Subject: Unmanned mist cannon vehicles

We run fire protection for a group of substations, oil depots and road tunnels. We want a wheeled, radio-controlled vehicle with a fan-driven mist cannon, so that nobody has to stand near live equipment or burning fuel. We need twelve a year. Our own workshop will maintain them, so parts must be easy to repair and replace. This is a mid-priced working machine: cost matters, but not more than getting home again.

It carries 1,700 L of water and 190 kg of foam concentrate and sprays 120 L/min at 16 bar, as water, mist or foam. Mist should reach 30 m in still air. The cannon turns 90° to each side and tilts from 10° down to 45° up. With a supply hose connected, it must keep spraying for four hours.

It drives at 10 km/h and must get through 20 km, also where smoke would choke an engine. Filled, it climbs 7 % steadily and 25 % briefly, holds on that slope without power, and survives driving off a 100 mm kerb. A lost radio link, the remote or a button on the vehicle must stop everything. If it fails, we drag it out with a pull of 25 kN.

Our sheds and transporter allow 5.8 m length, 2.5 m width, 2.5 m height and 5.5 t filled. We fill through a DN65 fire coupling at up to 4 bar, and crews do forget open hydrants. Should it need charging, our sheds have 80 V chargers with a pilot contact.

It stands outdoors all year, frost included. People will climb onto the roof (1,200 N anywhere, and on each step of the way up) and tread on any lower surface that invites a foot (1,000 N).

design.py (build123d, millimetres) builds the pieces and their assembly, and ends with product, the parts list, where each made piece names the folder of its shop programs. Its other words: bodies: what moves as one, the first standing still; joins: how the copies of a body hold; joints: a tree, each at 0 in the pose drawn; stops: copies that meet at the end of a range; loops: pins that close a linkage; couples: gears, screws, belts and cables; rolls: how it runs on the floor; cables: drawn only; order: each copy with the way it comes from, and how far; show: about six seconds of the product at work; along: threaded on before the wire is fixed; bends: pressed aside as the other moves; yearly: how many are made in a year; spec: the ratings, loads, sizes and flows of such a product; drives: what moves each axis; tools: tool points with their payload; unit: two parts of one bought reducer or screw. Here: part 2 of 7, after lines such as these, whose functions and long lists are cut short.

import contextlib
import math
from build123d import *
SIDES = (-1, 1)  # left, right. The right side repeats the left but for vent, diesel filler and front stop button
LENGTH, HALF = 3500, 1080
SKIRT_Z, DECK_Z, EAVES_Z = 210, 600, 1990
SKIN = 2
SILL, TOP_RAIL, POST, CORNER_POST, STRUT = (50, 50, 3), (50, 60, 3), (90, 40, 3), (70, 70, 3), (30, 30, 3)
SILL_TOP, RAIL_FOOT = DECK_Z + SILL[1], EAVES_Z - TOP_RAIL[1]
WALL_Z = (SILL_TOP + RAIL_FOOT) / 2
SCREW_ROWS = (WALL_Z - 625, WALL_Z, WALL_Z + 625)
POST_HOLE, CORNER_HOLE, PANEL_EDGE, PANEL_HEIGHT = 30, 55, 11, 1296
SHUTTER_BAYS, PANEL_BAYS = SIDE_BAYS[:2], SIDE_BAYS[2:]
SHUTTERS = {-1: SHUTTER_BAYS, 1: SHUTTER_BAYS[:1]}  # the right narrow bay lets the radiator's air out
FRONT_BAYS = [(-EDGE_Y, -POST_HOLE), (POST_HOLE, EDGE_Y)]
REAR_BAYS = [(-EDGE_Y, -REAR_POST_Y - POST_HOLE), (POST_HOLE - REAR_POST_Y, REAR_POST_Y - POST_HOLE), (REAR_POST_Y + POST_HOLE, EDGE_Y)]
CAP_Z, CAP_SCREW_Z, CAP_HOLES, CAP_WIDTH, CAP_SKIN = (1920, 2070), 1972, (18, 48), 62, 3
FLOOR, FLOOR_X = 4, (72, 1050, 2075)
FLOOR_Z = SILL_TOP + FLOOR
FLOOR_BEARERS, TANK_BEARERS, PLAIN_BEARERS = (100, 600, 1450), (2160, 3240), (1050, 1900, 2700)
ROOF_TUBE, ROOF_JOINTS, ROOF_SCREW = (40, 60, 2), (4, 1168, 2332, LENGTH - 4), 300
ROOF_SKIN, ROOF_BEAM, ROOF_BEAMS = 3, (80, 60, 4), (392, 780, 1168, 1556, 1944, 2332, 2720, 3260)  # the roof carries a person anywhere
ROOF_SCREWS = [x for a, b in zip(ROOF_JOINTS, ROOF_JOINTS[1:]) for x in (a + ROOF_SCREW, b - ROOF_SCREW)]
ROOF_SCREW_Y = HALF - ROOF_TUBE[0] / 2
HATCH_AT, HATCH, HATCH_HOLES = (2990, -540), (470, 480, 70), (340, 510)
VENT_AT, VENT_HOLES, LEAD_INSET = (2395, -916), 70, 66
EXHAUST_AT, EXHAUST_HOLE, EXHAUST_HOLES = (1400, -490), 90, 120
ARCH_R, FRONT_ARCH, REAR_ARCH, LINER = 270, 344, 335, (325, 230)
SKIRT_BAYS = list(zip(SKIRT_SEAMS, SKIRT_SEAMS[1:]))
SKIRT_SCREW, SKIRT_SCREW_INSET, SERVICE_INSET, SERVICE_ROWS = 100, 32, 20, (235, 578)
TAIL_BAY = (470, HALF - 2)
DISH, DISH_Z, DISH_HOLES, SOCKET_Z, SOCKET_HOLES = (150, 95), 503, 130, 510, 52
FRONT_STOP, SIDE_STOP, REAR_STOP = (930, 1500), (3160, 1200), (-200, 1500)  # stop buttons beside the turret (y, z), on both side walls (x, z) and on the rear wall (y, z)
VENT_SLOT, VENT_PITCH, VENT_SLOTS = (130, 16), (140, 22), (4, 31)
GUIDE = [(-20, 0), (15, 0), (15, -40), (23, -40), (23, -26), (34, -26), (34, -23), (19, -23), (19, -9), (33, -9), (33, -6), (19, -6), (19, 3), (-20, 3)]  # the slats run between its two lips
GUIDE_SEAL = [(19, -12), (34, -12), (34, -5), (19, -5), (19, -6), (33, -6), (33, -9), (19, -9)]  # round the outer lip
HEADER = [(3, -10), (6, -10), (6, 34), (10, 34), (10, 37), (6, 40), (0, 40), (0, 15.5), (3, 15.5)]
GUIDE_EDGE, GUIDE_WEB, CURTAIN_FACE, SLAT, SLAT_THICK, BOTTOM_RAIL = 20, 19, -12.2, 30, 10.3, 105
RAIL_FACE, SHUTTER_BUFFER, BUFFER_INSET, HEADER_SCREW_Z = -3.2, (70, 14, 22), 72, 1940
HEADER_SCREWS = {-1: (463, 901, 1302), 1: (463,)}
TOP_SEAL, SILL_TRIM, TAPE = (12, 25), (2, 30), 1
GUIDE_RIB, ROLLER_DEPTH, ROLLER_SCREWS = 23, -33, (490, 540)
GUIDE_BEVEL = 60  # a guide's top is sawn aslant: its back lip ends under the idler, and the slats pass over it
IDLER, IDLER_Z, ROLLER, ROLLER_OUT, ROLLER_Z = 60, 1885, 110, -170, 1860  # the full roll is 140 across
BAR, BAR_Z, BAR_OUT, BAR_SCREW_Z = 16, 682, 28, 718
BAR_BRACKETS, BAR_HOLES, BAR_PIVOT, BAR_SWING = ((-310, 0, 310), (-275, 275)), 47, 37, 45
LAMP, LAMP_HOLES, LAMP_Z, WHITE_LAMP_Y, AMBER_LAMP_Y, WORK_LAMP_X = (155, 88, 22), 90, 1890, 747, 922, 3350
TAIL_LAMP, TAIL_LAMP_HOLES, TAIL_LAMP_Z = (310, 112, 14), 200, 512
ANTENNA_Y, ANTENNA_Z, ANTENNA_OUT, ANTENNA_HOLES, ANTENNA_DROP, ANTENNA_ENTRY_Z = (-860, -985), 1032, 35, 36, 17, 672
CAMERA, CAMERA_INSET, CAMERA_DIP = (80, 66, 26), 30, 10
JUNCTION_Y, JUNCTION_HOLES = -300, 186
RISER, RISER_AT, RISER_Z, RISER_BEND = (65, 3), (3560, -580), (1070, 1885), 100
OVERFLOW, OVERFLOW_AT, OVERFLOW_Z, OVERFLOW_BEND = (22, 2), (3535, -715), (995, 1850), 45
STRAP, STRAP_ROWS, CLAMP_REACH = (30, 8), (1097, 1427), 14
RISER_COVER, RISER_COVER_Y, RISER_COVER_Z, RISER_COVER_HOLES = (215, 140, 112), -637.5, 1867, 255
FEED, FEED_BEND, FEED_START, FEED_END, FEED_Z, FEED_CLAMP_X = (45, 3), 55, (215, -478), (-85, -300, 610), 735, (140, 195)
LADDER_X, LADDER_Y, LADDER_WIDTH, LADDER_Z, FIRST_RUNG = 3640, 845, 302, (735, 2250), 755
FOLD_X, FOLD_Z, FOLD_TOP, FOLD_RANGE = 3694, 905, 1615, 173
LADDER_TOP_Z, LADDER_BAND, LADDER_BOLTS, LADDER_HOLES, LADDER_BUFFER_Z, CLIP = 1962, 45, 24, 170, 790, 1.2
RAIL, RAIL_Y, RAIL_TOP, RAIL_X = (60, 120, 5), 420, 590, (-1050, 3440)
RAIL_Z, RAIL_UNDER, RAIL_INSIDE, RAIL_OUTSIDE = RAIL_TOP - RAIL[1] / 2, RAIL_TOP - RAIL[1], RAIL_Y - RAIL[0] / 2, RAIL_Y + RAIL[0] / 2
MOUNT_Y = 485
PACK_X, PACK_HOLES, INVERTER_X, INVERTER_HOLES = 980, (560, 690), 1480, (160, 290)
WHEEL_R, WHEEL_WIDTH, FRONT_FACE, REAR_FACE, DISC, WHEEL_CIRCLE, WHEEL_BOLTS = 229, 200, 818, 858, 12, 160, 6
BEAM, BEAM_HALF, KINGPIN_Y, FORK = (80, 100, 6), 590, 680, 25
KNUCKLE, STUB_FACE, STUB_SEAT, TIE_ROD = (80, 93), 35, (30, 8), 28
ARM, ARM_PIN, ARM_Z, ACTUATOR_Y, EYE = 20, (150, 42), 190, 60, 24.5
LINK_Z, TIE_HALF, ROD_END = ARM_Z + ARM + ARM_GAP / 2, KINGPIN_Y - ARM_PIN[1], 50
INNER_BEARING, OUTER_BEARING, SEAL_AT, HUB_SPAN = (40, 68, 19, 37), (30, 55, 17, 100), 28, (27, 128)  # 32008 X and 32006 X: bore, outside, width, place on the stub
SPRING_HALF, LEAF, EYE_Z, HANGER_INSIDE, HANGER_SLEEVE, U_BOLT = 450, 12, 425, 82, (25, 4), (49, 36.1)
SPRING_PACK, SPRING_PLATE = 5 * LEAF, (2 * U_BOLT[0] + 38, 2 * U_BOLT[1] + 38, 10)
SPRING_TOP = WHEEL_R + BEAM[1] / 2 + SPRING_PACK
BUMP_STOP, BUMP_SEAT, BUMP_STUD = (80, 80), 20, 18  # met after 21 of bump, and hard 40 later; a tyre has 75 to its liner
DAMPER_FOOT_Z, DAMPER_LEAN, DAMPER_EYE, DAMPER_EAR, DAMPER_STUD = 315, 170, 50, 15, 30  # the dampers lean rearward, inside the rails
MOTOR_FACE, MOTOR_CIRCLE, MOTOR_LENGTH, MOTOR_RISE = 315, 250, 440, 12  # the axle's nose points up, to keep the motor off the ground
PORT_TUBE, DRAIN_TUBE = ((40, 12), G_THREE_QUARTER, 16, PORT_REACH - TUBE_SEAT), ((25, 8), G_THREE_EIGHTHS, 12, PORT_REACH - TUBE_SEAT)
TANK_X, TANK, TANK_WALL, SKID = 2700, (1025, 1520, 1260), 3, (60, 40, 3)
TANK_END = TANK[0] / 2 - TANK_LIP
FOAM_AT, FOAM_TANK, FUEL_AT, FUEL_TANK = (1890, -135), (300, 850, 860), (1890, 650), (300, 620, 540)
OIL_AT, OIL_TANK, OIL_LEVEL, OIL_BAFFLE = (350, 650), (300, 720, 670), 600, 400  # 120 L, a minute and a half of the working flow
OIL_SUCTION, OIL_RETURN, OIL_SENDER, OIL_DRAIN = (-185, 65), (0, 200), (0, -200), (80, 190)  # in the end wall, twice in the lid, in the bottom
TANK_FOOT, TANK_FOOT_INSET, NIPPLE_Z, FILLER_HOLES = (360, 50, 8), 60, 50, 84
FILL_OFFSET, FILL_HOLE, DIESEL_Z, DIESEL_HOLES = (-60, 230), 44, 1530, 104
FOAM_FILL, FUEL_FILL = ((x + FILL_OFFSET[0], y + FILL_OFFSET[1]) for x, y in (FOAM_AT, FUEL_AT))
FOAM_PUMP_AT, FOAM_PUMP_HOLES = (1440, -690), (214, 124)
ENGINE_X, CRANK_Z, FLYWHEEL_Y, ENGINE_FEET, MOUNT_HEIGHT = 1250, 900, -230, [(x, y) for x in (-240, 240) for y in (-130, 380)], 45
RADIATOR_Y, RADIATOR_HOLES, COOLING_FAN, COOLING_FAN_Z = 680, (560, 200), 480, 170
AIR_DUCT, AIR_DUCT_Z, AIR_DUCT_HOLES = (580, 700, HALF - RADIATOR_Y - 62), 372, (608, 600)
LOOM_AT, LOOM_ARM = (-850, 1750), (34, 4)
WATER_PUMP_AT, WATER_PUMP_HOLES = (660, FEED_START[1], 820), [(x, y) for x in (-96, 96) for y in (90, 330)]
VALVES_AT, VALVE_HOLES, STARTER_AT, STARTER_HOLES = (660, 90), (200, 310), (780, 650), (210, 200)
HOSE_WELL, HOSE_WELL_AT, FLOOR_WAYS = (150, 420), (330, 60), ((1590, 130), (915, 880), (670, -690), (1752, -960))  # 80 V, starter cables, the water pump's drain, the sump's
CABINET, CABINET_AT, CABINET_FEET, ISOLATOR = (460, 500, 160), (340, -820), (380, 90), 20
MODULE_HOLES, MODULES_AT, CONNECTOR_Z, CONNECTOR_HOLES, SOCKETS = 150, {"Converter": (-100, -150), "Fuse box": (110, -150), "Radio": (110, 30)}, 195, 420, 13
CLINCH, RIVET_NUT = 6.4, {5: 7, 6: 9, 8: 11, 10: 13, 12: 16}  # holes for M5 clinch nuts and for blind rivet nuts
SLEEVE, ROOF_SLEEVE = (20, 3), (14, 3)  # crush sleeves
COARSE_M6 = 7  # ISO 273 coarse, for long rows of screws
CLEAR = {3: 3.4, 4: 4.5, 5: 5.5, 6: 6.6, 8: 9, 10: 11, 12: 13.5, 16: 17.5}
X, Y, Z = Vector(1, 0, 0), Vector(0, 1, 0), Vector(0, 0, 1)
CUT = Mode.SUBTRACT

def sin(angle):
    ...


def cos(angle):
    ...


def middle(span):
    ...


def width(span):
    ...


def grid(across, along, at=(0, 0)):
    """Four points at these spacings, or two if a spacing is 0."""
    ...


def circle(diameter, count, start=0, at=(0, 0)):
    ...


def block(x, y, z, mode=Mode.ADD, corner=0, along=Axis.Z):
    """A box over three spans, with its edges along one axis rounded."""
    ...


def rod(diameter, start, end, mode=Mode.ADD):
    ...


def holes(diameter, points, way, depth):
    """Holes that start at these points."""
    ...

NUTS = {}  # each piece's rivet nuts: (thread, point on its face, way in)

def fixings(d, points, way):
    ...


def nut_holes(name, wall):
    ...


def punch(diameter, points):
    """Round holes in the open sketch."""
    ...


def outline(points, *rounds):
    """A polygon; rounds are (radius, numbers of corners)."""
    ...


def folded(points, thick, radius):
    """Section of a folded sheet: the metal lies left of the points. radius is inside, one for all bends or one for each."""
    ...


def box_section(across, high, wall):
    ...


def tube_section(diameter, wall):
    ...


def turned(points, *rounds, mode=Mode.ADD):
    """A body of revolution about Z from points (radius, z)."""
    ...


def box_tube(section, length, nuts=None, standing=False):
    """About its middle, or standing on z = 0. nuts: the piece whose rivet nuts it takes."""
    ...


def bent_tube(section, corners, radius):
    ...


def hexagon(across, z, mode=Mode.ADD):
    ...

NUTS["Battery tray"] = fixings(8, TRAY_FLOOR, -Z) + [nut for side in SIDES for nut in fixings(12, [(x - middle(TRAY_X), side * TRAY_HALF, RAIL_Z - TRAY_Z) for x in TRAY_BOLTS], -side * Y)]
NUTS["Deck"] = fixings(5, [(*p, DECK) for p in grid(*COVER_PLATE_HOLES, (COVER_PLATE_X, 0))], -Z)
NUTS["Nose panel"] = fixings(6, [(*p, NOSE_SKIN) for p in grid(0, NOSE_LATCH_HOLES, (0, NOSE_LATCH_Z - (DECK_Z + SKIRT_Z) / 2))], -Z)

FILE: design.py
def make_hub_cap():
    r = OUTER_BEARING[1] / 2 + 0.02
    with BuildPart() as part:
        turned([(25, 8), (r - 0.5, 8), (r, 7.5), (r, 0), (46, 0), (46, -5), (34, -22), (0, -22), (0, -14), (25, -14)])
    return part.part


def make_wheel():
    """Its origin lies on the mounting face; z points outward."""
    a, b = DISC - WHEEL_WIDTH / 2, DISC + WHEEL_WIDTH / 2
    with BuildPart() as part:
        turned([(50.1, 0), (184, 0), (184, a + 4), (188, a), (195, a), (195, b), (188, b), (184, b - 4), (184, DISC + 6), (142, DISC + 6), (134, DISC), (50.1, DISC)])
        holes(CLEAR[16], circle(WHEEL_CIRCLE, WHEEL_BOLTS), Z, DISC)
    return part.part


def make_tyre():
    a, b = DISC - WHEEL_WIDTH / 2, DISC + WHEEL_WIDTH / 2
    grooves = [p for z in (DISC - 55, DISC + 55) for p in ((WHEEL_R, z - 5), (WHEEL_R - 5, z - 3), (WHEEL_R - 5, z + 3), (WHEEL_R, z + 5))]
    with BuildPart() as part:
        turned([(195, a), (WHEEL_R, a + 5), *grooves, (WHEEL_R, b - 5), (195, b)], (12, (1, 10)))
    return part.part


def make_tie_rod():
    half = TIE_HALF - ROD_END
    with BuildPart() as part:
        rod(TIE_ROD, (0, 0, -half), (0, 0, half))
        for end in SIDES:
            holes(20, [(0, 0, end * half)], -end * Z, 42)
    return part.part


def eye(bore=20.06):
    """A link eye about Y at the origin."""
    rod(40, (0, -EYE / 2, 0), (0, EYE / 2, 0))
    holes(bore, [(0, -20, 0)], Y, 40)


def make_rod_end():
    with BuildPart() as part:
        rod(23, (0, 0, 0), (0, 0, ROD_END - 10))
        hexagon(27, (ROD_END - 10, ROD_END))
        rod(20, (0, 0, ROD_END), (0, 0, ROD_END + 32))
        eye()
    return part.part


ACTUATOR_LENGTH = TIE_HALF + ACTUATOR_Y


def make_steering_actuator():
    """Along z from its rear eye; motor, pump block and reservoir lie beside the cylinder. Under a blow on a wheel its shock valves open, and it gives way."""
    with BuildPart() as part:
        rod(23, (0, 0, 0), (0, 0, 45))
        block((-38, 130), (-38, 38), (45, 115), corner=30)
        rod(66, (0, 0, 115), (0, 0, 490))
        rod(84, (88, 0, 115), (88, 0, 300))
        rod(70, (88, 0, 45), (88, 0, -70))
        holes(24.1, [(0, 0, 490)], -Z, 360)
        eye()
    return part.part


def make_steering_rod():
    with BuildPart() as part:
        rod(24, (0, 0, 0), (0, 0, ACTUATOR_LENGTH - 240))
        eye()
    return part.part


def make_leaf_spring():
    """Five leaves, an eye in front and a slipper behind. Its origin lies on the axle."""
    seat = WHEEL_R + BEAM[1] / 2
    rise = {-1: EYE_Z - seat - 14, 1: RAIL_UNDER - 6 - seat}
    top = lambda x: SPRING_PACK + (rise[1 if x > 0 else -1] - SPRING_PACK) * min(max(abs(x) - 70, 0) / (SPRING_HALF - (95 if x > 0 else 70)), 1) ** 1.6
    tips = (70, 150, 225, 300, 370, SPRING_HALF - 25)
    under = [(x, top(x) - SPRING_PACK + LEAF * k) for k in range(5) for x in tips[k:k + 2]] + [(SPRING_HALF + 35, top(SPRING_HALF) - LEAF)]
    ahead = [(-x, top(-x) - SPRING_PACK + LEAF * k) for k in range(5) for x in tips[k:k + 2]] + [(-SPRING_HALF, top(-SPRING_HALF) - LEAF)]
    over = [(x, top(x)) for x in (SPRING_HALF + 35, *tips[::-1], *(-x for x in tips), -SPRING_HALF)]
    with BuildPart() as part:
        extrude(Plane.XZ * outline([*ahead[::-1], *under, *over]), 30, both=True)
        rod(50, (-SPRING_HALF, -30, EYE_Z - seat), (-SPRING_HALF, 30, EYE_Z - seat))
        rod(26, (-SPRING_HALF, -HANGER_INSIDE / 2, EYE_Z - seat), (-SPRING_HALF, HANGER_INSIDE / 2, EYE_Z - seat))
        rod(16, (0, 0, -5), (0, 0, SPRING_PACK + 9))  # centre bolt
        holes(16.3, [(-SPRING_HALF, -50, EYE_Z - seat)], Y, 100)
    return part.part


def make_spring_plate():
    with BuildPart() as part:
        with BuildSketch():
            RectangleRounded(*SPRING_PLATE[:2], 10)
            punch(CLEAR[12], grid(2 * U_BOLT[0], 2 * U_BOLT[1]))
            punch(16.5, [(0, 0)])
        extrude(amount=SPRING_PLATE[2])
    return part.part


def make_bump_seat():
    with BuildPart() as part:
        with BuildSketch():
            RectangleRounded(BUMP_STOP[0] + 20, BUMP_STOP[0], 10)
            punch(12, [(0, 0)])
        extrude(amount=BUMP_SEAT)
    return part.part


def make_bump_stop():
    r, high = BUMP_STOP[0] / 2, BUMP_STOP[1]
    with BuildPart() as part:
        turned([(0, -BUMP_STUD), (6, -BUMP_STUD), (6, 0), (r, 0), (r, 8), (0.6 * r, high), (0, high)], (10, [5]))
    return part.part


def make_damper_ear():
    """It hangs from the spring plate's inner edge; its origin lies at the damper's screw."""
    top = SPRING_TOP + SPRING_PLATE[2] - DAMPER_FOOT_Z
    with BuildPart() as part:
        with BuildSketch():
            add(outline([(-15, -20), (15, -20), (40, top - SPRING_PLATE[2]), (40, top), (-40, top), (-40, top - SPRING_PLATE[2])], (15, (0, 1))))
            punch(12, [(0, 0)])
        extrude(amount=DAMPER_EAR)
    return part.part


def make_damper_stud():
    """It passes through a rail, and is welded to both its walls."""
    with BuildPart() as part:
        rod(DAMPER_STUD, (0, 0, 0), (0, 0, RAIL[0] + 45))
        holes(12, [(0, 0)], Z, 28)
    return part.part


DAMPER_AXIS = Vector(DAMPER_LEAN, 0, RAIL_Z - DAMPER_FOOT_Z)


def make_damper():
    """Along z from its lower eye."""
    long = DAMPER_AXIS.length
    with BuildPart() as part:
        turned([(0, 0), (11, 0), (11, 22), (22, 28), (22, 130), (26, 130), (26, long - 28), (11, long - 22), (11, long), (0, long)])
        for z in (0, long):
            rod(40, (0, -20, z), (0, 20, z))
            rod(26, (0, -DAMPER_EYE / 2, z), (0, DAMPER_EYE / 2, z))
            holes(12.2, [(0, -DAMPER_EYE / 2, z)], Y, DAMPER_EYE)
    return part.part


U_BOLT_LEG, U_BOLT_BEND = BEAM[1] + SPRING_PACK + 36, 18
U_BOLT_PATH = [(-U_BOLT[0], 0, U_BOLT_LEG), (-U_BOLT[0], 0, 0), (U_BOLT[0], 0, 0), (U_BOLT[0], 0, U_BOLT_LEG)]


def make_u_bolt():
    with BuildSketch() as section:
        Circle(6)
    return bent_tube(section.sketch, U_BOLT_PATH, U_BOLT_BEND)


AXLE_NOSE = Vector(-cos(MOTOR_RISE), 0, sin(MOTOR_RISE))
MOTOR_SEAT = Plane(AXLE_NOSE * MOTOR_FACE, x_dir=-Y, z_dir=AXLE_NOSE)
MOTOR_SCREWS = [MOTOR_SEAT.from_local_coords(p) for p in circle(MOTOR_CIRCLE, 4, 45)]


def make_drive_axle():
    with BuildPart() as part:
        Sphere(120)
        rod(78, (0, -REAR_FACE + 19, 0), (0, REAR_FACE - 19, 0))
        for side in SIDES:
            block((-BEAM[0] / 2, BEAM[0] / 2), (side * RAIL_Y - 60, side * RAIL_Y + 60), (-BEAM[1] / 2, BEAM[1] / 2), corner=9, along=Axis.Y)
            rod(280, (0, side * (REAR_FACE - 123), 0), (0, side * (REAR_FACE - 33), 0))  # brakes
        for d, start, end in ((150, 0, 190), (205, 190, MOTOR_FACE), (280, MOTOR_FACE - 18, MOTOR_FACE)):
            rod(d, AXLE_NOSE * start, AXLE_NOSE * end)
        holes(44.2, [(0, -REAR_FACE, 0)], Y, 2 * REAR_FACE)
        holes(50.2, [(0, 0, 0)], AXLE_NOSE, MOTOR_FACE)
        holes(80.2, [AXLE_NOSE * 159.9], AXLE_NOSE, 30.2)
        holes(16.5, [(0, side * RAIL_Y, BEAM[1] / 2) for side in SIDES], -Z, 6)
        holes(12, MOTOR_SCREWS, -AXLE_NOSE, 18)
    return part.part


def make_rear_hub():
    with BuildPart() as part:
        turned([(0, 0.1 - REAR_FACE), (22, 0.1 - REAR_FACE), (22, -18), (100, -18), (100, 0), (49.9, 0), (49.9, 30), (44, 36), (0, 38)])
        holes(16, circle(WHEEL_CIRCLE, WHEEL_BOLTS), -Z, 18)
    return part.part


def keyed_shaft(diameter, z, mode=Mode.ADD):
    """A shaft along Z with its parallel key, or the bore that takes it."""
    rod(diameter, (0, 0, z[0]), (0, 0, z[1]), mode)
    block((-4, 4), (0, diameter / 2 + 3), z, mode)


def make_axle_pinion():
    with BuildPart() as part:
        rod(50, (0, 0, 0), (0, 0, 23 - MOTOR_FACE))
        rod(80, (0, 0, 160 - MOTOR_FACE), (0, 0, 190 - MOTOR_FACE))
        keyed_shaft(32, (-52, 0), CUT)
    return part.part


def make_traction_motor():
    end = MOTOR_LENGTH
    with BuildPart() as part:
        turned([(18.1, 0), (140, 0), (140, 16), (104, 16), (104, end - 60), (80, end - 55), (80, end), (0, end), (0, end - 70), (60.5, end - 70), (60.5, 30), (18.1, 30)])
        with Locations((0, 0, end / 2 - 20)), PolarLocations(106, 16, 11.25):
            Box(10, 5, end - 140)
        block((95, 150), (-55, 55), (200, 320), corner=8, along=Axis.X)  # terminal box
        holes(CLEAR[12], circle(MOTOR_CIRCLE, 4, 45), Z, 16)
    return part.part


def make_traction_rotor():
    with BuildPart() as part:
        turned([(0, 0), (18, 0), (18, 30.5), (60, 30.5), (60, MOTOR_LENGTH - 70.5), (0, MOTOR_LENGTH - 70.5)])
        keyed_shaft(32, (-50, 0))
    return part.part


def footed_box(size, foot, screws, d, thick=5, corner=8):
    """A unit on a flat foot with clearance holes."""
    block((-size[0] / 2, size[0] / 2), (-size[1] / 2, size[1] / 2), (0, size[2]), corner=corner)
    block((-foot[0] / 2, foot[0] / 2), (-foot[1] / 2, foot[1] / 2), (0, thick), corner=4)
    holes(CLEAR[d], screws, Z, thick)


def make_battery_pack():
    with BuildPart() as part:
        footed_box((700, 640, 270), (620, 720), grid(*PACK_HOLES), 8, corner=15)
        block((-354, 354), (-324, 324), (255, 275), corner=18)
        block((350, 372), (-250, 250), (165, 235), corner=6, along=Axis.X)  # plugs
    return part.part


def make_inverter():
    with BuildPart() as part:
        footed_box((190, 250, 95), (190, 320), grid(*INVERTER_HOLES), 8)
        block((-80, 80), (-110, 110), (95, 160), corner=8)  # contactor and outlet fuse
    return part.part


def make_charge_contactor():
    with BuildPart() as part:
        footed_box((120, 90, 65), (170, 60), grid(MODULE_HOLES, 0), 8)
    return part.part


# ---------------------------------------------------------------- body skeleton

def skirt_screws(bay):
    return [bay[0] + SKIRT_SCREW, bay[1] - SKIRT_SCREW]


BOLTED_SKIRTS = [SKIRT_BAYS[k] for k in (0, 1, 4)]
SERVICE_BAY = SKIRT_BAYS[2]


def sill_nuts(side):
    return fixings(6, [(side * (SILL[0] / 2 - SKIRT_SCREW_INSET), -SILL[1] / 2, x - LENGTH / 2) for bay in BOLTED_SKIRTS for x in skirt_screws(bay)], Y)


def top_rail_nuts(side):
    """For the roof and the shutters' header."""
    return (fixings(6, [(HALF - ROOF_SCREW_Y - TOP_RAIL[0] / 2, TOP_RAIL[1] / 2, x - LENGTH / 2) for x in ROOF_SCREWS], -Y)
            + fixings(5, [(-TOP_RAIL[0] / 2, HEADER_SCREW_Z - middle((RAIL_FOOT, EAVES_Z)), side * (LENGTH / 2 - x)) for x in HEADER_SCREWS[side]], X))


def corner_nuts(d, face, u, rows):
    """A corner post's outer faces look to -x and -y; face: the way into one of them, u: from the corner."""
    half = CORNER_POST[0] / 2
    return fixings(d, [(-half, u - half, z - DECK_Z) if face == X else (u - half, -half, z - DECK_Z) for z in rows], face)


def post_nuts(d, side, rows):
    """A wall post's outer face looks to -y."""
    return fixings(d, [(side * POST_HOLE, -POST[1] / 2, z - SILL_TOP) for z in rows], Y)


NUTS["Left sill"], NUTS["Right sill"] = sill_nuts(-1), sill_nuts(1)
NUTS["Rear sill"] = fixings(6, [(SILL[0] / 2 - SKIRT_SCREW_INSET, -SILL[1] / 2, side * y) for side in SIDES for y in skirt_screws(TAIL_BAY)], Y)
NUTS["Corner post"] = [nut for face in (X, Y) for d, u, rows in ((6, CORNER_HOLE, SCREW_ROWS), *((5, u, [CAP_SCREW_Z]) for u in CAP_HOLES)) for nut in corner_nuts(d, face, u, rows)]
NUTS["Riser corner post"] = NUTS["Corner post"] + corner_nuts(6, Y, CORNER_HOLE, STRAP_ROWS)
NUTS["Ladder corner post"] = NUTS["Corner post"] + corner_nuts(8, X, CORNER_HOLE, [FOLD_Z])
NUTS["Wall post"] = post_nuts(6, -1, SCREW_ROWS) + post_nuts(6, 1, SCREW_ROWS)
NUTS["Riser post"] = NUTS["Wall post"] + post_nuts(6, -1, STRAP_ROWS) + post_nuts(5, -1, [RISER_COVER_Z])
NUTS["Ladder post"] = NUTS["Wall post"] + post_nuts(8, 1, [FOLD_Z])
NUTS["Left top rail"], NUTS["Right top rail"] = top_rail_nuts(-1), top_rail_nuts(1)
NUTS["Front top rail"] = fixings(5, [(0, -TOP_RAIL[1] / 2, side * JUNCTION_HOLES / 2 - JUNCTION_Y) for side in SIDES], Y)
NUTS["Rear top rail"] = (fixings(8, [(TOP_RAIL[0] / 2, LADDER_TOP_Z - middle((RAIL_FOOT, EAVES_Z)), side * LADDER_HOLES / 2 - LADDER_Y) for side in SIDES], -X)
                         + fixings(5, [(0, -TOP_RAIL[1] / 2, side * JUNCTION_HOLES / 2) for side in SIDES], Y))
NUTS["Skirt strut"] = fixings(6, [(0, -STRUT[1] / 2, z - SKIRT_Z - 4) for z in SERVICE_ROWS], Y)
SIDE_SPAN, END_SPAN, CORNER_HEIGHT, POST_HEIGHT = LENGTH - 2 * CORNER_POST[0], 2 * (HALF - CORNER_POST[0]), EAVES_Z - DECK_Z, RAIL_FOOT - SILL_TOP


def make_left_sill():
    return box_tube(SILL, SIDE_SPAN, "Left sill")


def make_right_sill():
    return box_tube(SILL, SIDE_SPAN, "Right sill")


def make_front_sill():
    return box_tube(SILL, END_SPAN)


def make_rear_sill():
    return box_tube(SILL, END_SPAN, "Rear sill")


def make_bearer():
    return box_tube(SILL, 2 * (HALF - SILL[0]))


def make_corner_post():
    return box_tube(CORNER_POST, CORNER_HEIGHT, "Corner post", standing=True)


def make_riser_corner_post():
    return box_tube(CORNER_POST, CORNER_HEIGHT, "Riser corner post", standing=True)


def make_ladder_corner_post():
    return box_tube(CORNER_POST, CORNER_HEIGHT, "Ladder corner post", standing=True)


def make_wall_post():
    return box_tube(POST, POST_HEIGHT, "Wall post", standing=True)


def make_riser_post():
    return box_tube(POST, POST_HEIGHT, "Riser post", standing=True)


def make_ladder_post():
    return box_tube(POST, POST_HEIGHT, "Ladder post", standing=True)


def make_left_top_rail():
    return box_tube(TOP_RAIL, SIDE_SPAN, "Left top rail")


def make_right_top_rail():
    return box_tube(TOP_RAIL, SIDE_SPAN, "Right top rail")


def make_front_top_rail():
    return box_tube(TOP_RAIL, END_SPAN, "Front top rail")


def make_rear_top_rail():
    return box_tube(TOP_RAIL, END_SPAN, "Rear top rail")


def make_skirt_strut():
    return box_tube(STRUT, DECK_Z - SKIRT_Z - 4, "Skirt strut", standing=True)


def make_bolted_bearer():
    with BuildPart() as part:
        extrude(box_section(*SILL), HALF - SILL[0], both=True)
        holes(SLEEVE[0], [(0, -SILL[1] / 2, side * MOUNT_Y) for side in SIDES], Y, SILL[1])
    return part.part


def make_loom_arm():
    """Its origin lies at the loom; it reaches along -x to a post."""
    half, reach = LOOM_ARM[0] / 2, HALF - POST[1] + LOOM_AT[0]
    with BuildPart() as part:
        with BuildSketch():
            add(outline([(-reach, -half), (half, -half), (half, half), (-reach, half)], (12, (1, 2))))
            punch(20, [(0, 0)])
        extrude(amount=-LOOM_ARM[1])
    return part.part


def tank_screws(at, tank):
    return grid(TANK_FOOT[0] - 26, tank[1] - 2 * TANK_FOOT_INSET, at)


def clamp_holes(tube):
    return tube[0] + 2 * CLAMP_REACH


FLOOR_SCREWS = [*tank_screws(FOAM_AT, FOAM_TANK), *tank_screws(FUEL_AT, FUEL_TANK), *tank_screws(OIL_AT, OIL_TANK), *grid(*RADIATOR_HOLES, (ENGINE_X, RADIATOR_Y)),
                *((WATER_PUMP_AT[0] + x, WATER_PUMP_AT[1] + y) for x, y in WATER_PUMP_HOLES), *grid(*VALVE_HOLES, VALVES_AT), *grid(*STARTER_HOLES, STARTER_AT),
                *grid(*FOAM_PUMP_HOLES, FOAM_PUMP_AT)]
ENGINE_MOUNTS = [(ENGINE_X + x, y) for x, y in ENGINE_FEET]
CABINET_MOUNTS = grid(*CABINET_FEET, (CABINET_AT[0], CABINET_AT[1] - CABINET[2] / 2))
FEED_CLAMP_SCREWS = grid(width(FEED_CLAMP_X), clamp_holes(FEED), (middle(FEED_CLAMP_X), FEED_START[1]))


FLOORS = {"Front floor": FLOOR_X[:2], "Rear floor": FLOOR_X[1:]}
NUTS |= {name: [(d, Vector(x, y, FLOOR), -Z) for d, points in ((8, FLOOR_SCREWS), (10, ENGINE_MOUNTS), (6, CABINET_MOUNTS + FEED_CLAMP_SCREWS)) for x, y in points if span[0] < x < span[1]]
         for name, span in FLOORS.items()}


def floor_plate(name):
    span = FLOORS[name]
    with BuildPart() as part:
        with BuildSketch():
            with Locations((middle(span), 0)):
                Rectangle(width(span) - 2, 2 * (HALF - SILL[0]) - 4)
            punch(CLEAR[12], [(x, side * MOUNT_Y) for x in FLOOR_BEARERS for side in SIDES])
            punch(70, FLOOR_WAYS)
            punch(50, [Vector(OIL_AT) + Vector(OIL_DRAIN)])
            with Locations(HOSE_WELL_AT):
                RectangleRounded(*HOSE_WELL, 30, mode=CUT)
        extrude(amount=FLOOR)
        nut_holes(name, FLOOR)
    return part.part


def make_front_floor():
    return floor_plate("Front floor")


def make_rear_floor():
    return floor_plate("Rear floor")


# ---------------------------------------------------------------- wall panels and skirts

def lamp_holes(u, z=LAMP_Z, spacing=LAMP_HOLES):
    return [(CLEAR[5], grid(spacing, 0, (u, z))), (12, [(u, z)])]


def socket_holes(u, z):
    """For a charging socket or a stop button."""
    return [(44, [(u, z)]), (CLINCH, grid(SOCKET_HOLES, SOCKET_HOLES, (u, z)))]


def wall_panel(bay, pattern=(), slots=()):
    """Seen from outside, with its origin in the middle. pattern: (diameter, points); slots: (place, height, across, long)."""
    own = lambda u, z: (u - middle(bay), z - WALL_Z)
    with BuildPart() as part:
        with BuildSketch():
            RectangleRounded(width(bay) + 2 * PANEL_EDGE, PANEL_HEIGHT, 3)
            for d, points in [(COARSE_M6, [(u, z) for u in bay for z in SCREW_ROWS]), *pattern]:
                punch(d, [own(*p) for p in points])
            for u, z, across, long in slots:
                with Locations(own(u, z)):
                    SlotOverall(long, across, rotation=90, mode=CUT)
        extrude(amount=SKIN)
    return part.part


def make_narrow_side_panel():
    return wall_panel(PANEL_BAYS[0])


def make_wide_side_panel():
    return wall_panel(PANEL_BAYS[1])


def make_stop_side_panel():
    return wall_panel(PANEL_BAYS[2], lamp_holes(WORK_LAMP_X) + socket_holes(*SIDE_STOP))


def make_filler_side_panel():
    return wall_panel(PANEL_BAYS[0], [(80, [(FUEL_FILL[0], DIESEL_Z)]), (CLINCH, grid(DIESEL_HOLES, 0, (FUEL_FILL[0], DIESEL_Z)))])

def make_vent_panel():
    """The radiator blows out through it."""
    bay, slot = SHUTTER_BAYS[1], Solid.extrude(Face.make_rect(*VENT_SLOT), Z * SKIN)
    centre = Pos(ENGINE_X - middle(bay), FLOOR_Z + AIR_DUCT_Z - WALL_Z)
    with BuildPart() as part:
        add(wall_panel(bay))
        add([centre * place * slot for place in GridLocations(*VENT_PITCH, *VENT_SLOTS)], mode=CUT)
    return part.part


def make_left_front_panel():
    antennas = [(CLINCH, [p for y in ANTENNA_Y for p in grid(ANTENNA_HOLES, 0, (-y, ANTENNA_Z - ANTENNA_DROP))]), (10, [(-y, ANTENNA_ENTRY_Z) for y in ANTENNA_Y])]
    return wall_panel(FRONT_BAYS[1], [*lamp_holes(WHITE_LAMP_Y), *lamp_holes(AMBER_LAMP_Y), *antennas], [(-FEED_START[1], FEED_Z - 100, 84, 280)])


def make_right_front_panel():
    return wall_panel(FRONT_BAYS[0], [*lamp_holes(-WHITE_LAMP_Y), *lamp_holes(-AMBER_LAMP_Y), *socket_holes(-FRONT_STOP[0], FRONT_STOP[1])])


def make_riser_panel():
    outer, inner = grid(RISER_COVER_HOLES, 0, (RISER_COVER_Y, RISER_COVER_Z))
    return wall_panel(REAR_BAYS[0], [(CLEAR[6], [(y, z) for y in REAR_BAYS[0] for z in STRAP_ROWS]), (CLINCH, [outer]), (CLEAR[5], [inner])],
                      [(RISER_AT[1], RISER_Z[1] - 12, 76, 104), (OVERFLOW_AT[1], OVERFLOW_Z[1] - 3, 30, 42)])


def make_rear_panel():
    return wall_panel(REAR_BAYS[1], socket_holes(*REAR_STOP))


def make_ladder_panel():
    return wall_panel(REAR_BAYS[2], [(CLEAR[8], [(y, FOLD_Z) for y in REAR_BAYS[2]])])


def skirt_panel(bay, pattern=(), window=None, arch=False, notch=0):
    """Its origin lies at the middle of its lower outer edge, with y up and z outward. notch: how far the flanges stop short of the ends."""
    high, half = DECK_Z - SKIRT_Z, width(bay) / 2 - 0.75
    section = [(0, 0), (0, high), (-48, high)] if arch else [(-18, 0), (0, 0), (0, high), (-48, high)]
    with BuildPart() as part:
        extrude(Plane((0, 0, 0), x_dir=Z, z_dir=-X) * folded(section, SKIN, 2.5), half - notch, both=True)
        if notch:
            block((-half, half), (SKIN + 2.5, high - SKIN - 2.5), (-SKIN, 0))
        if not arch:
            holes(8, [(u - middle(bay), high, -SKIRT_SCREW_INSET) for u in skirt_screws(bay)], -Y, SKIN)
        for d, points in [*pattern, *[(2 * ARCH_R, [(0, SKIRT_Z)])] * arch]:
            holes(d, [(u, z - SKIRT_Z) for u, z in points], -Z, SKIN)
        if window:
            block((-window[0] / 2, window[0] / 2), (DISH_Z - SKIRT_Z - window[1] / 2, DISH_Z - SKIRT_Z + window[1] / 2), (-SKIN, 0), CUT, 4)
    return part.part


def make_short_skirt():
    return skirt_panel(SKIRT_BAYS[0])


def make_isolator_skirt():
    return skirt_panel(SKIRT_BAYS[1], [(CLINCH, grid(DISH_HOLES + 8, 0, (0, DISH_Z)))], (DISH[0] - 28, DISH[1] - 12))


def make_rear_arch_skirt():
    return skirt_panel(SKIRT_BAYS[3], arch=True)


def make_socket_skirt():
    return skirt_panel(SKIRT_BAYS[4], socket_holes(0, SOCKET_Z))


def make_plain_skirt():
    return skirt_panel(SKIRT_BAYS[4])


def make_tail_skirt():
    return skirt_panel(TAIL_BAY, lamp_holes(0, TAIL_LAMP_Z, TAIL_LAMP_HOLES), notch=50)


def make_service_panel():
    with BuildPart() as part:
        with BuildSketch():
            Rectangle(width(SERVICE_BAY) - 1.5, DECK_Z - SKIRT_Z - 1, align=(Align.CENTER, Align.MIN))
            punch(CLEAR[6], [(side * (width(SERVICE_BAY) / 2 - SERVICE_INSET), z - SKIRT_Z) for side in SIDES for z in SERVICE_ROWS])
        extrude(amount=SKIN)
    return part.part


def make_isolator_dish():
    (w, h), deep = (size / 2 for size in DISH), 38
    with BuildPart() as part:
        block((-w - 1, w + 1), (-h, h), (0, 2), corner=5)
        block((14.5 - w, w - 14.5), (6.5 - h, h - 6.5), (-deep, 0), corner=5)
        block((17 - w, w - 17), (9 - h, h - 9), (3 - deep, 2), CUT, 4)
        block((-35, 35), (-30, 30), (-deep - 50, -deep), corner=8)
        holes(CLEAR[5], grid(DISH_HOLES + 8, 0), Z, 2)
        holes(10.1, [(0, 0, 3 - deep)], -Z, 30)
    return part.part


def make_isolator_handle():
    with BuildPart() as part:
        rod(10, (0, 0, -64), (0, 0, -30))
        rod(40, (0, 0, -34.9), (0, 0, -22))
        block((-7, 7), (-30, 30), (-22, -3), corner=5)
    return part.part


def skirt_flange():
    block((-35, 35), (-35, 35), (0, 4), corner=8)
    rod(42, (0, 0, -45), (0, 0, 0))
    holes(CLEAR[5], grid(SOCKET_HOLES, SOCKET_HOLES), Z, 4)


def make_charging_socket():
    with BuildPart() as part:
        skirt_flange()
        turned([(0, 4), (28, 4), (28, 18), (22, 24), (0, 25)])
        rod(10, (-16, 29, 12), (16, 29, 12))
    return part.part


def make_stop_button():
    with BuildPart() as part:
        skirt_flange()
        turned([(0, 4), (14, 4), (14, 16), (22, 18), (22, 26), (14, 32), (0, 33)])
    return part.part


# ---------------------------------------------------------------- shutters

GUIDE_HALF = (RAIL_FOOT - SILL_TOP) / 2 - 0.5
GUIDE_TOP = GUIDE_HALF - GUIDE[-1][1] * math.tan(math.radians(GUIDE_BEVEL))  # at the posts' face


def shutter_guide(up):
    """up: the end of z that is on top."""
    with BuildPart() as part:
        extrude(outline(GUIDE), GUIDE_HALF, both=True)
        split(bisect_by=Plane((0, 0, up * GUIDE_TOP), z_dir=(0, sin(GUIDE_BEVEL), -up * cos(GUIDE_BEVEL))))
        holes(CLEAR[6], [(0, 0, z - WALL_Z) for z in SCREW_ROWS], Y, 3)
        holes(5, [(GUIDE_RIB, ROLLER_DEPTH, up * z) for z in ROLLER_SCREWS], -X, 8)
    return part.part


def make_left_shutter_guide():
    return shutter_guide(-1)


def make_right_shutter_guide():
    return shutter_guide(1)


def make_guide_seal():
    with BuildPart() as part:
        extrude(outline(GUIDE_SEAL), GUIDE_HALF, both=True)
    return part.part


HEADER_SPAN = {side: (bays[0][0] - GUIDE_EDGE, bays[-1][1] + GUIDE_EDGE) for side, bays in SHUTTERS.items()}


def shutter_header(side):
    along = lambda x: side * (x - middle(HEADER_SPAN[side]))
    with BuildPart() as part:
        extrude(outline(HEADER), width(HEADER_SPAN[side]) / 2, both=True)
        holes(CLEAR[6], [(3, 0, along(x)) for bay in SHUTTERS[side] for x in bay], X, 3)
        holes(CLEAR[5], [(0, HEADER_SCREW_Z - SCREW_ROWS[2], along(x)) for x in HEADER_SCREWS[side]], X, 6)
    return part.part


def make_left_header():
    return shutter_header(-1)


def make_right_header():
    return shutter_header(1)


def strip(across, high, length):
    with BuildPart() as part:
        Box(across, high, length)
    return part.part


def make_wide_top_seal():
    return strip(*TOP_SEAL, width(SHUTTER_BAYS[0]) - 2 * GUIDE[5][0])


def make_narrow_top_seal():
    return strip(*TOP_SEAL, width(SHUTTER_BAYS[1]) - 2 * GUIDE[5][0])


def make_wide_sill_trim():
    return strip(*SILL_TRIM, width(SHUTTER_BAYS[0]) + 2 * GUIDE_EDGE)


def make_narrow_sill_trim():
    return strip(*SILL_TRIM, width(SHUTTER_BAYS[1]) + 2 * GUIDE_EDGE)


def make_wide_tape():
    return strip(TAPE, SILL_TRIM[1], width(SHUTTER_BAYS[0]) + 2 * GUIDE_EDGE)


def make_narrow_tape():
    return strip(TAPE, SILL_TRIM[1], width(SHUTTER_BAYS[1]) + 2 * GUIDE_EDGE)


def bar_screws(k):
    return [(*p, RAIL_FACE) for x in BAR_BRACKETS[k] for p in grid(BAR_HOLES, 0, (x, BAR_SCREW_Z - WALL_Z))]


# A shutter's pieces have their origin on the posts' face at mid-height, with y up and z outward
CURTAIN_BACK, RAIL_HINGE = CURTAIN_FACE - SLAT_THICK, SILL_TOP + BOTTOM_RAIL - WALL_Z
SHUTTER_TRAVEL = SCREW_ROWS[2] + HEADER[0][1] - WALL_Z - RAIL_HINGE  # until the buffers meet the header


def slat_half(k):
    return width(SHUTTER_BAYS[k]) / 2 - GUIDE_WEB - 2.5


def shutter_roller(k):
    """Spring roller and idler between their end plates, which are cranked to clear the slats."""
    rib, foot, idler = width(SHUTTER_BAYS[k]) / 2 - GUIDE_RIB, ROLLER_SCREWS[0] - 15, CURTAIN_BACK - IDLER / 2
    with BuildPart() as part:
        for d, y, z in ((ROLLER, ROLLER_Z - WALL_Z, ROLLER_OUT), (IDLER, IDLER_Z - WALL_Z, idler)):
            rod(d, (13 - rib, y, z), (rib - 13, y, z))
            rod(14, (-rib - 5, y, z), (rib + 5, y, z))
        for end in SIDES:
            block(sorted((end * (rib - 3), end * rib)), (foot, ROLLER_SCREWS[1] + 15), (-44, -27))
            block(sorted((end * (rib - 3), end * (rib + 7))), (foot, ROLLER_SCREWS[1] + 15), (-44, -41))
            block(sorted((end * (rib + 4), end * (rib + 7))), (foot, GUIDE_HALF - 2), (ROLLER_OUT - 60, -41))
        holes(CLEAR[5], [(-rib, y, ROLLER_DEPTH) for y in ROLLER_SCREWS], X, 2 * rib)
    return part.part


def make_wide_roller():
    return shutter_roller(0)


def make_narrow_roller():
    return shutter_roller(1)


def curtain(k):
    """From the bottom rail over the idler to the roller."""
    face, over = CURTAIN_FACE, IDLER_Z - WALL_Z + IDLER / 2
    joints = [RAIL_HINGE + SLAT * n for n in range(1, 38)]
    slats = [p for y in joints for p in ((face, y - 3), (face - 2.5, y - 1), (face - 2.5, y + 1), (face, y + 1.5))]
    section = [(face, over + SLAT_THICK), (ROLLER_OUT, over + SLAT_THICK), (ROLLER_OUT, over), (CURTAIN_BACK, over), (CURTAIN_BACK, RAIL_HINGE), (face - 2.5, RAIL_HINGE), (face, RAIL_HINGE + 2), *slats]
    with BuildPart() as part:
        extrude(Plane((0, 0, 0), x_dir=Z, z_dir=-X) * outline(section, (IDLER / 2 + SLAT_THICK, [0]), (IDLER / 2, [3])), slat_half(k), both=True)
    return part.part


def make_wide_curtain():
    return curtain(0)


def make_narrow_curtain():
    return curtain(1)


def bottom_rail(k):
    """Between the guides' seals it stands proud of the slats, and carries the bar's brackets."""
    foot, ledge = RAIL_HINGE - BOTTOM_RAIL, RAIL_HINGE - SHUTTER_BUFFER[1]
    with BuildPart() as part:
        block((-slat_half(k), slat_half(k)), (foot, RAIL_HINGE), (CURTAIN_BACK, CURTAIN_FACE))
        extrude(Plane((0, 0, 0), x_dir=Z, z_dir=-X) * outline([(CURTAIN_FACE, foot), (RAIL_FACE, foot), (RAIL_FACE, ledge - 6), (CURTAIN_FACE, ledge)]), slat_half(k) - 14, both=True)
        holes(5, bar_screws(k), -Z, 9.5)
    return part.part


def make_wide_bottom_rail():
    return bottom_rail(0)


def make_narrow_bottom_rail():
    return bottom_rail(1)


def make_shutter_buffer():
    """Its origin lies on the bottom rail's upper edge."""
    long, high, out = SHUTTER_BUFFER
    with BuildPart() as part:
        block((-long / 2, long / 2), (-high, 0), (0, out))
        fillet(part.faces().sort_by(Axis.Z)[-1].edges().filter_by(Axis.Y), 8)
    return part.part


def lift_bar(k):
    with BuildPart() as part:
        Cylinder(BAR / 2, width(SHUTTER_BAYS[k]) + 28)
    return part.part


def make_wide_lift_bar():
    return lift_bar(0)


def make_narrow_lift_bar():
    return lift_bar(1)


def make_bar_bracket():
    """Its origin lies between its screws, on the bottom rail."""
    with BuildPart() as part:
        block((-30, 30), (-32, 16), (0, 12), corner=5)
        for x in ((-17, -9), (9, 17)):
            block(x, (-14, 12), (10, BAR_PIVOT + 9), corner=8, along=Axis.X)
        holes(6.1, [(-17, 0, BAR_PIVOT)], X, 34)
        holes(CLEAR[5], grid(BAR_HOLES, 0), Z, 12)
    return part.part


def make_bar_arm():
    """A spring holds it in; the hand swings the bar out from under the catches."""
    y, z = BAR_Z - BAR_SCREW_Z, BAR_OUT - RAIL_FACE
    with BuildPart() as part:
        block((-8.8, 8.8), (y, 7), (BAR_PIVOT - 8, BAR_PIVOT + 7), corner=6, along=Axis.X)
        rod(6, (-17, 0, BAR_PIVOT), (17, 0, BAR_PIVOT))
        rod(BAR + 10, (-26, y, z), (26, y, z))
        holes(BAR, [(-26, y, z)], X, 52)
    return part.part


def make_bar_catch():
    """Its origin lies at its screw, on the guide."""
    y = BAR_Z - SCREW_ROWS[0] + BAR / 2 + 1.5
    with BuildPart() as part:
        extrude(Plane((0, 0, 0), x_dir=Z, z_dir=-X) * outline([(0, -11), (6, -11), (6, 8), (15, 8), (15, y), (36, y), (36, y + 8), (14, 68), (0, 68)]), 14, both=True)
        holes(CLEAR[6], [(0, 0)], Z, 6)
    return part.part


# ---------------------------------------------------------------- roof

def make_roof_edge():
    with BuildPart() as part:
        extrude(box_section(*ROOF_TUBE), LENGTH / 2 - ROOF_JOINTS[0], both=True)
        holes(ROOF_SLEEVE[0], [(0, -ROOF_TUBE[1] / 2, x - LENGTH / 2) for x in ROOF_SCREWS], Y, ROOF_TUBE[1])
    return part.part


def make_roof_bow():
    return box_tube(ROOF_TUBE, 2 * (HALF - ROOF_TUBE[0]))


def make_roof_beam():
    return box_tube(ROOF_BEAM, 2 * (HALF - ROOF_TUBE[0]))


def make_roof_trimmer():
    return box_tube(ROOF_TUBE, width(ROOF_BEAMS[-2:]) - ROOF_BEAM[0])


ROOF_CLINCH = grid(*HATCH_HOLES, HATCH_AT) + grid(0, VENT_HOLES, VENT_AT) + grid(0, EXHAUST_HOLES, EXHAUST_AT) + grid(0, FILLER_HOLES, FOAM_FILL)
ROOF_LEADS = grid(LENGTH - 2 * LEAD_INSET, 2 * (HALF - LEAD_INSET), (LENGTH / 2, 0))


def roof_sheet(k):
    span = ROOF_JOINTS[k:k + 2]
    with BuildPart() as part:
        with BuildSketch():
            with Locations((middle(span), 0)):
                Rectangle(width(span) - 1, 2 * HALF - 8)
            punch(COARSE_M6, [(x, side * ROOF_SCREW_Y) for x in ROOF_SCREWS for side in SIDES])
            punch(10, ROOF_LEADS)
            for d, points in ((CLINCH, ROOF_CLINCH), (30, [VENT_AT]), (EXHAUST_HOLE, [EXHAUST_AT]), (62, [FOAM_FILL])):
                punch(d, points)
            with Locations(HATCH_AT):
                RectangleRounded(HATCH[0] - 30, HATCH[1] - 30, 30, mode=CUT)
        extrude(amount=ROOF_SKIN)
    return part.part


def make_front_roof_sheet():
    return roof_sheet(0)


def make_middle_roof_sheet():
    return roof_sheet(1)


def make_rear_roof_sheet():
    return roof_sheet(2)


def hat(long, across, high, flange, ends):
    """A folded box, open below, with flanges along both sides and flaps at the ends named (-1, 1)."""
    half, bend = across / 2, SKIN + 2.5
    section = [(half + flange, SKIN), (half, SKIN), (half, high), (-half, high), (-half, SKIN), (-half - flange, SKIN)]
    extrude(Plane((bend * ((-1 in ends) - (1 in ends)) / 2 * 1.2, 0, 0), x_dir=Y, z_dir=X) * folded(section, SKIN, 2.5), long / 2 - 0.6 * bend * len(ends), both=True)
    for end in ends:
        extrude(Plane(x_dir=end * X, z_dir=-end * Y, origin=(0, 0, 0)) * folded([(long / 2, 1), (long / 2, high), (long / 2 - 20, high)], SKIN, 2.5), half - bend - 0.5, both=True)


def make_roof_hatch():
    with BuildPart() as part:
        hat(*HATCH, 28, SIDES)
        holes(CLEAR[5], grid(*HATCH_HOLES), Z, SKIN)
    return part.part


def make_roof_vent():
    with BuildPart() as part:
        turned([(9, -30), (12.5, -30), (12.5, 0), (44, 0), (44, 3), (26, 3), (26, 34), (46, 34), (46, 72), (40, 78), (0, 78), (0, 60), (9, 60)])
        holes(CLEAR[5], grid(0, VENT_HOLES), Z, 3)
        holes(11, [(*p, 30) for p in grid(0, VENT_HOLES)], Z, 50)
        holes(14, [(-30, 0, 20)], X, 60)
    return part.part


def make_exhaust_outlet():
    """An insulating collar keeps the pipe off the roof, and a cap keeps the rain out."""
    collar = EXHAUST_HOLE / 2 - 1
    with BuildPart() as part:
        turned([(23, -70), (25, -70), (25, -20), (collar, -20), (collar, 0), (70, 0), (70, 3), (collar, 3), (collar, 14), (25, 22), (25, 56), (45, 52), (45, 55), (0, 64), (0, 60), (23, 56)])
        holes(30, [(-30, 0, 39)], X, 60)
        holes(30, [(0, -30, 39)], Y, 60)
        holes(CLEAR[5], grid(0, EXHAUST_HOLES), Z, 3)
    return part.part


def make_corner_cap():
    """Its origin lies on the body's corner; the body fills +x, +y."""
    low, high = CAP_Z
    bend, step = 2 * CAP_SKIN, CAP_SCREW_Z - 15
    with BuildPart() as part:
        extrude(Plane.XY.offset(low) * folded([(-CAP_SKIN, 31), (-CAP_SKIN, -CAP_SKIN), (31, -CAP_SKIN)], CAP_SKIN, CAP_SKIN), high - bend - 1 - low, dir=Z)
        block((20, CAP_WIDTH), (-CAP_SKIN, 0), (step, high - bend - 1))
        block((-CAP_SKIN, 0), (20, CAP_WIDTH), (step, high - bend - 1))
        extrude(Plane.YZ.offset(bend) * folded([(CAP_WIDTH, high), (-CAP_SKIN, high), (-CAP_SKIN, step)], CAP_SKIN, CAP_SKIN), CAP_WIDTH - bend, dir=X)
        holes(CLEAR[5], [(u, -CAP_SKIN, CAP_SCREW_Z) for u in CAP_HOLES], Y, CAP_SKIN)
        holes(CLEAR[5], [(-CAP_SKIN, u, CAP_SCREW_Z) for u in CAP_HOLES], X, CAP_SKIN)
        holes(CLEAR[6], [(CAMERA_INSET, CAMERA_INSET, high)], -Z, CAP_SKIN)
    return part.part


CAMERA_AXIS = Plane((0, 0, 44), x_dir=Y, z_dir=(cos(CAMERA_DIP), 0, -sin(CAMERA_DIP)))


def make_corner_camera():
    """It looks along x; its origin lies under its foot."""
    with BuildPart() as part:
        for z, shrink in ((-55, 22), (-30, 0), (66, 0)):
            with BuildSketch(CAMERA_AXIS.offset(z)):
                RectangleRounded(CAMERA[0] - shrink, CAMERA[1] - shrink, CAMERA[2] - shrink / 2)
        loft(ruled=True)
        rod(30, (0, 0, 0), (0, 0, 20))
        holes(6, [(0, 0)], Z, 12)
    return part.part


def make_camera_face():
    with BuildPart() as part:
        with BuildSketch(Plane.XY.offset(66)):
            RectangleRounded(*CAMERA)
        extrude(amount=18)
        fillet(part.faces().sort_by(Axis.Z)[-1].edges(), 4)
        turned([(0, 80), (11, 79), (15, 84), (0, 84)], mode=CUT)
        holes(10, [(*p, 84) for p in grid(50, 0)], -Z, 2)
    return part.part


# ---------------------------------------------------------------- lamps and antennas

def lamp_housing(size, spacing):
    with BuildPart() as part:
        block((-size[0] / 2, size[0] / 2), (-size[1] / 2, size[1] / 2), (0, size[2]), corner=12)
        holes(5, grid(spacing, 0), Z, 11)
    return part.part


def lens(x, high, z, thick=12, rows=1):
    with BuildPart() as part:
        block(x, (-high / 2, high / 2), (z, z + thick), corner=7)
        fillet(part.faces().sort_by(Axis.Z)[-1].edges(), 4)
        for k in range(1, round(width(x) / 22)):
            u = x[0] + k * width(x) / round(width(x) / 22)
            block((u - 1, u + 1), (8 - high / 2, high / 2 - 8), (z + thick - 1, z + thick), CUT)
        for k in range(1, rows):
            v = (k / rows - 0.5) * high
            block((x[0] + 8, x[1] - 8), (v - 1, v + 1), (z + thick - 1, z + thick), CUT)
    return part.part


def make_lamp():
    return lamp_housing(LAMP, LAMP_HOLES)


def make_lamp_lens():
    return lens((6 - LAMP[0] / 2, LAMP[0] / 2 - 6), LAMP[1] - 12, LAMP[2])


def make_tail_lamp():
    return lamp_housing(TAIL_LAMP, TAIL_LAMP_HOLES)


def make_tail_lens():
    return lens((-48, 48), TAIL_LAMP[1] - 14, TAIL_LAMP[2], rows=4)


# Bore, hole, wall
GROMMETS = {"Cable grommet": (6, 10, 4), "Loom grommet": (12, 20, 4), "Cowl grommet": (14, 20, 2.8), "Deck grommet": (50, 60, 4), "Floor grommet": (60, 70, 4), "Tray grommet": (100, 110, 4),
            "Port grommet": (PORT_TUBE[0][0], 50, 4), "Drain grommet": (DRAIN_TUBE[0][0], 35, 4)}


def make_cable_grommet(bore, hole, wall):
    r = hole / 2 + 0.3
    with BuildPart() as part:
        turned([(bore / 2, -wall), (r, -wall), (r, 0), (r + 3, 0), (r + 2, 2.5), (bore / 2, 2.5)])
    return part.part


def make_junction_box():
    """It hangs under a top rail; x points into the body."""
    with BuildPart() as part:
        block((-20, 60), (-80, 80), (-60, 0), corner=6)
        block((-15, 15), (-102, 102), (-4, 0), corner=4)
        holes(CLEAR[5], grid(0, JUNCTION_HOLES), -Z, 4)
    return part.part


def make_antenna_bracket():
    """Its origin lies on the wall at the height of the shelf, with y up and z outward."""
    with BuildPart() as part:
        extrude(Plane((0, 0, 0), x_dir=Z, z_dir=-X) * folded([(ANTENNA_OUT + 15, 0), (0, 0), (0, -28)], 3, 3), 27, both=True)
        holes(12.5, [(0, 0, ANTENNA_OUT)], -Y, 3)
        holes(CLEAR[5], grid(ANTENNA_HOLES, 0, (0, -ANTENNA_DROP)), Z, 3)
    return part.part


def make_antenna():
    with BuildPart() as part:
        turned([(0, -18), (6, -18), (6, 0), (11, 0), (11, 8), (9, 10), (9, 50), (7, 50), (7, 72), (9, 72), (9, 432), (0, 432)], (4, [10]))
    return part.part


def make_antenna_ferrule():
    with BuildPart() as part:
        turned([(7, 50), (10, 50), (10, 72), (7, 72)])
    return part.part


# ---------------------------------------------------------------- riser and feed

TANK_ENTRY_X = TANK_X + TANK_END - 35


def standpipe_path(at, z):
    return [(0, 0, 0), (0, 0, width(z)), (TANK_ENTRY_X - at[0], 0, width(z))]


FEED_PATH = [(*FEED_START, FEED_Z), (FEED_END[0], FEED_START[1], FEED_Z), (*FEED_END[:2], FEED_Z), FEED_END]


def make_riser():
    return bent_tube(tube_section(*RISER), standpipe_path(RISER_AT, RISER_Z), RISER_BEND)


def make_overflow():
    return bent_tube(tube_section(*OVERFLOW), standpipe_path(OVERFLOW_AT, OVERFLOW_Z), OVERFLOW_BEND)


def make_feed_elbow():
    return bent_tube(tube_section(*FEED), FEED_PATH, FEED_BEND)


def make_pipe_clamp(tube, high):
    """A stand-off clamp for a tube along y."""
    reach = clamp_holes(tube) / 2 + 7
    with BuildPart() as part:
        block((-reach, reach), (-10, 10), (0, 4))
        block((-6, 6), (-6, 6), (4, high))
        rod(tube[0] + 6, (0, -10, high), (0, 10, high))
        holes(tube[0], [(0, -10, high)], Y, 20)
        holes(CLEAR[6], grid(clamp_holes(tube), 0), Z, 4)
    return part.part


def make_pipe_strap():
    bay = REAR_BAYS[0]
    with BuildPart() as part:
        with BuildSketch():
            RectangleRounded(width(bay) + 2 * PANEL_EDGE, STRAP[0], 3)
            punch(CLEAR[6], grid(width(bay), 0))
            for tube, at in ((RISER, RISER_AT), (OVERFLOW, OVERFLOW_AT)):
                punch(6, grid(clamp_holes(tube), 0, (at[1] - middle(bay), 0)))
        extrude(amount=STRAP[1])
    return part.part


def make_riser_cover():
    """x points up the wall."""
    across, tall, deep = RISER_COVER
    with BuildPart() as part:
        hat(tall, across, deep, 30, [1])
        holes(CLEAR[5], grid(0, RISER_COVER_HOLES), Z, SKIN)
        holes(13, [(SCREW_ROWS[2] - RISER_COVER_Z, -RISER_COVER_HOLES / 2)], Z, SKIN)
    return part.part
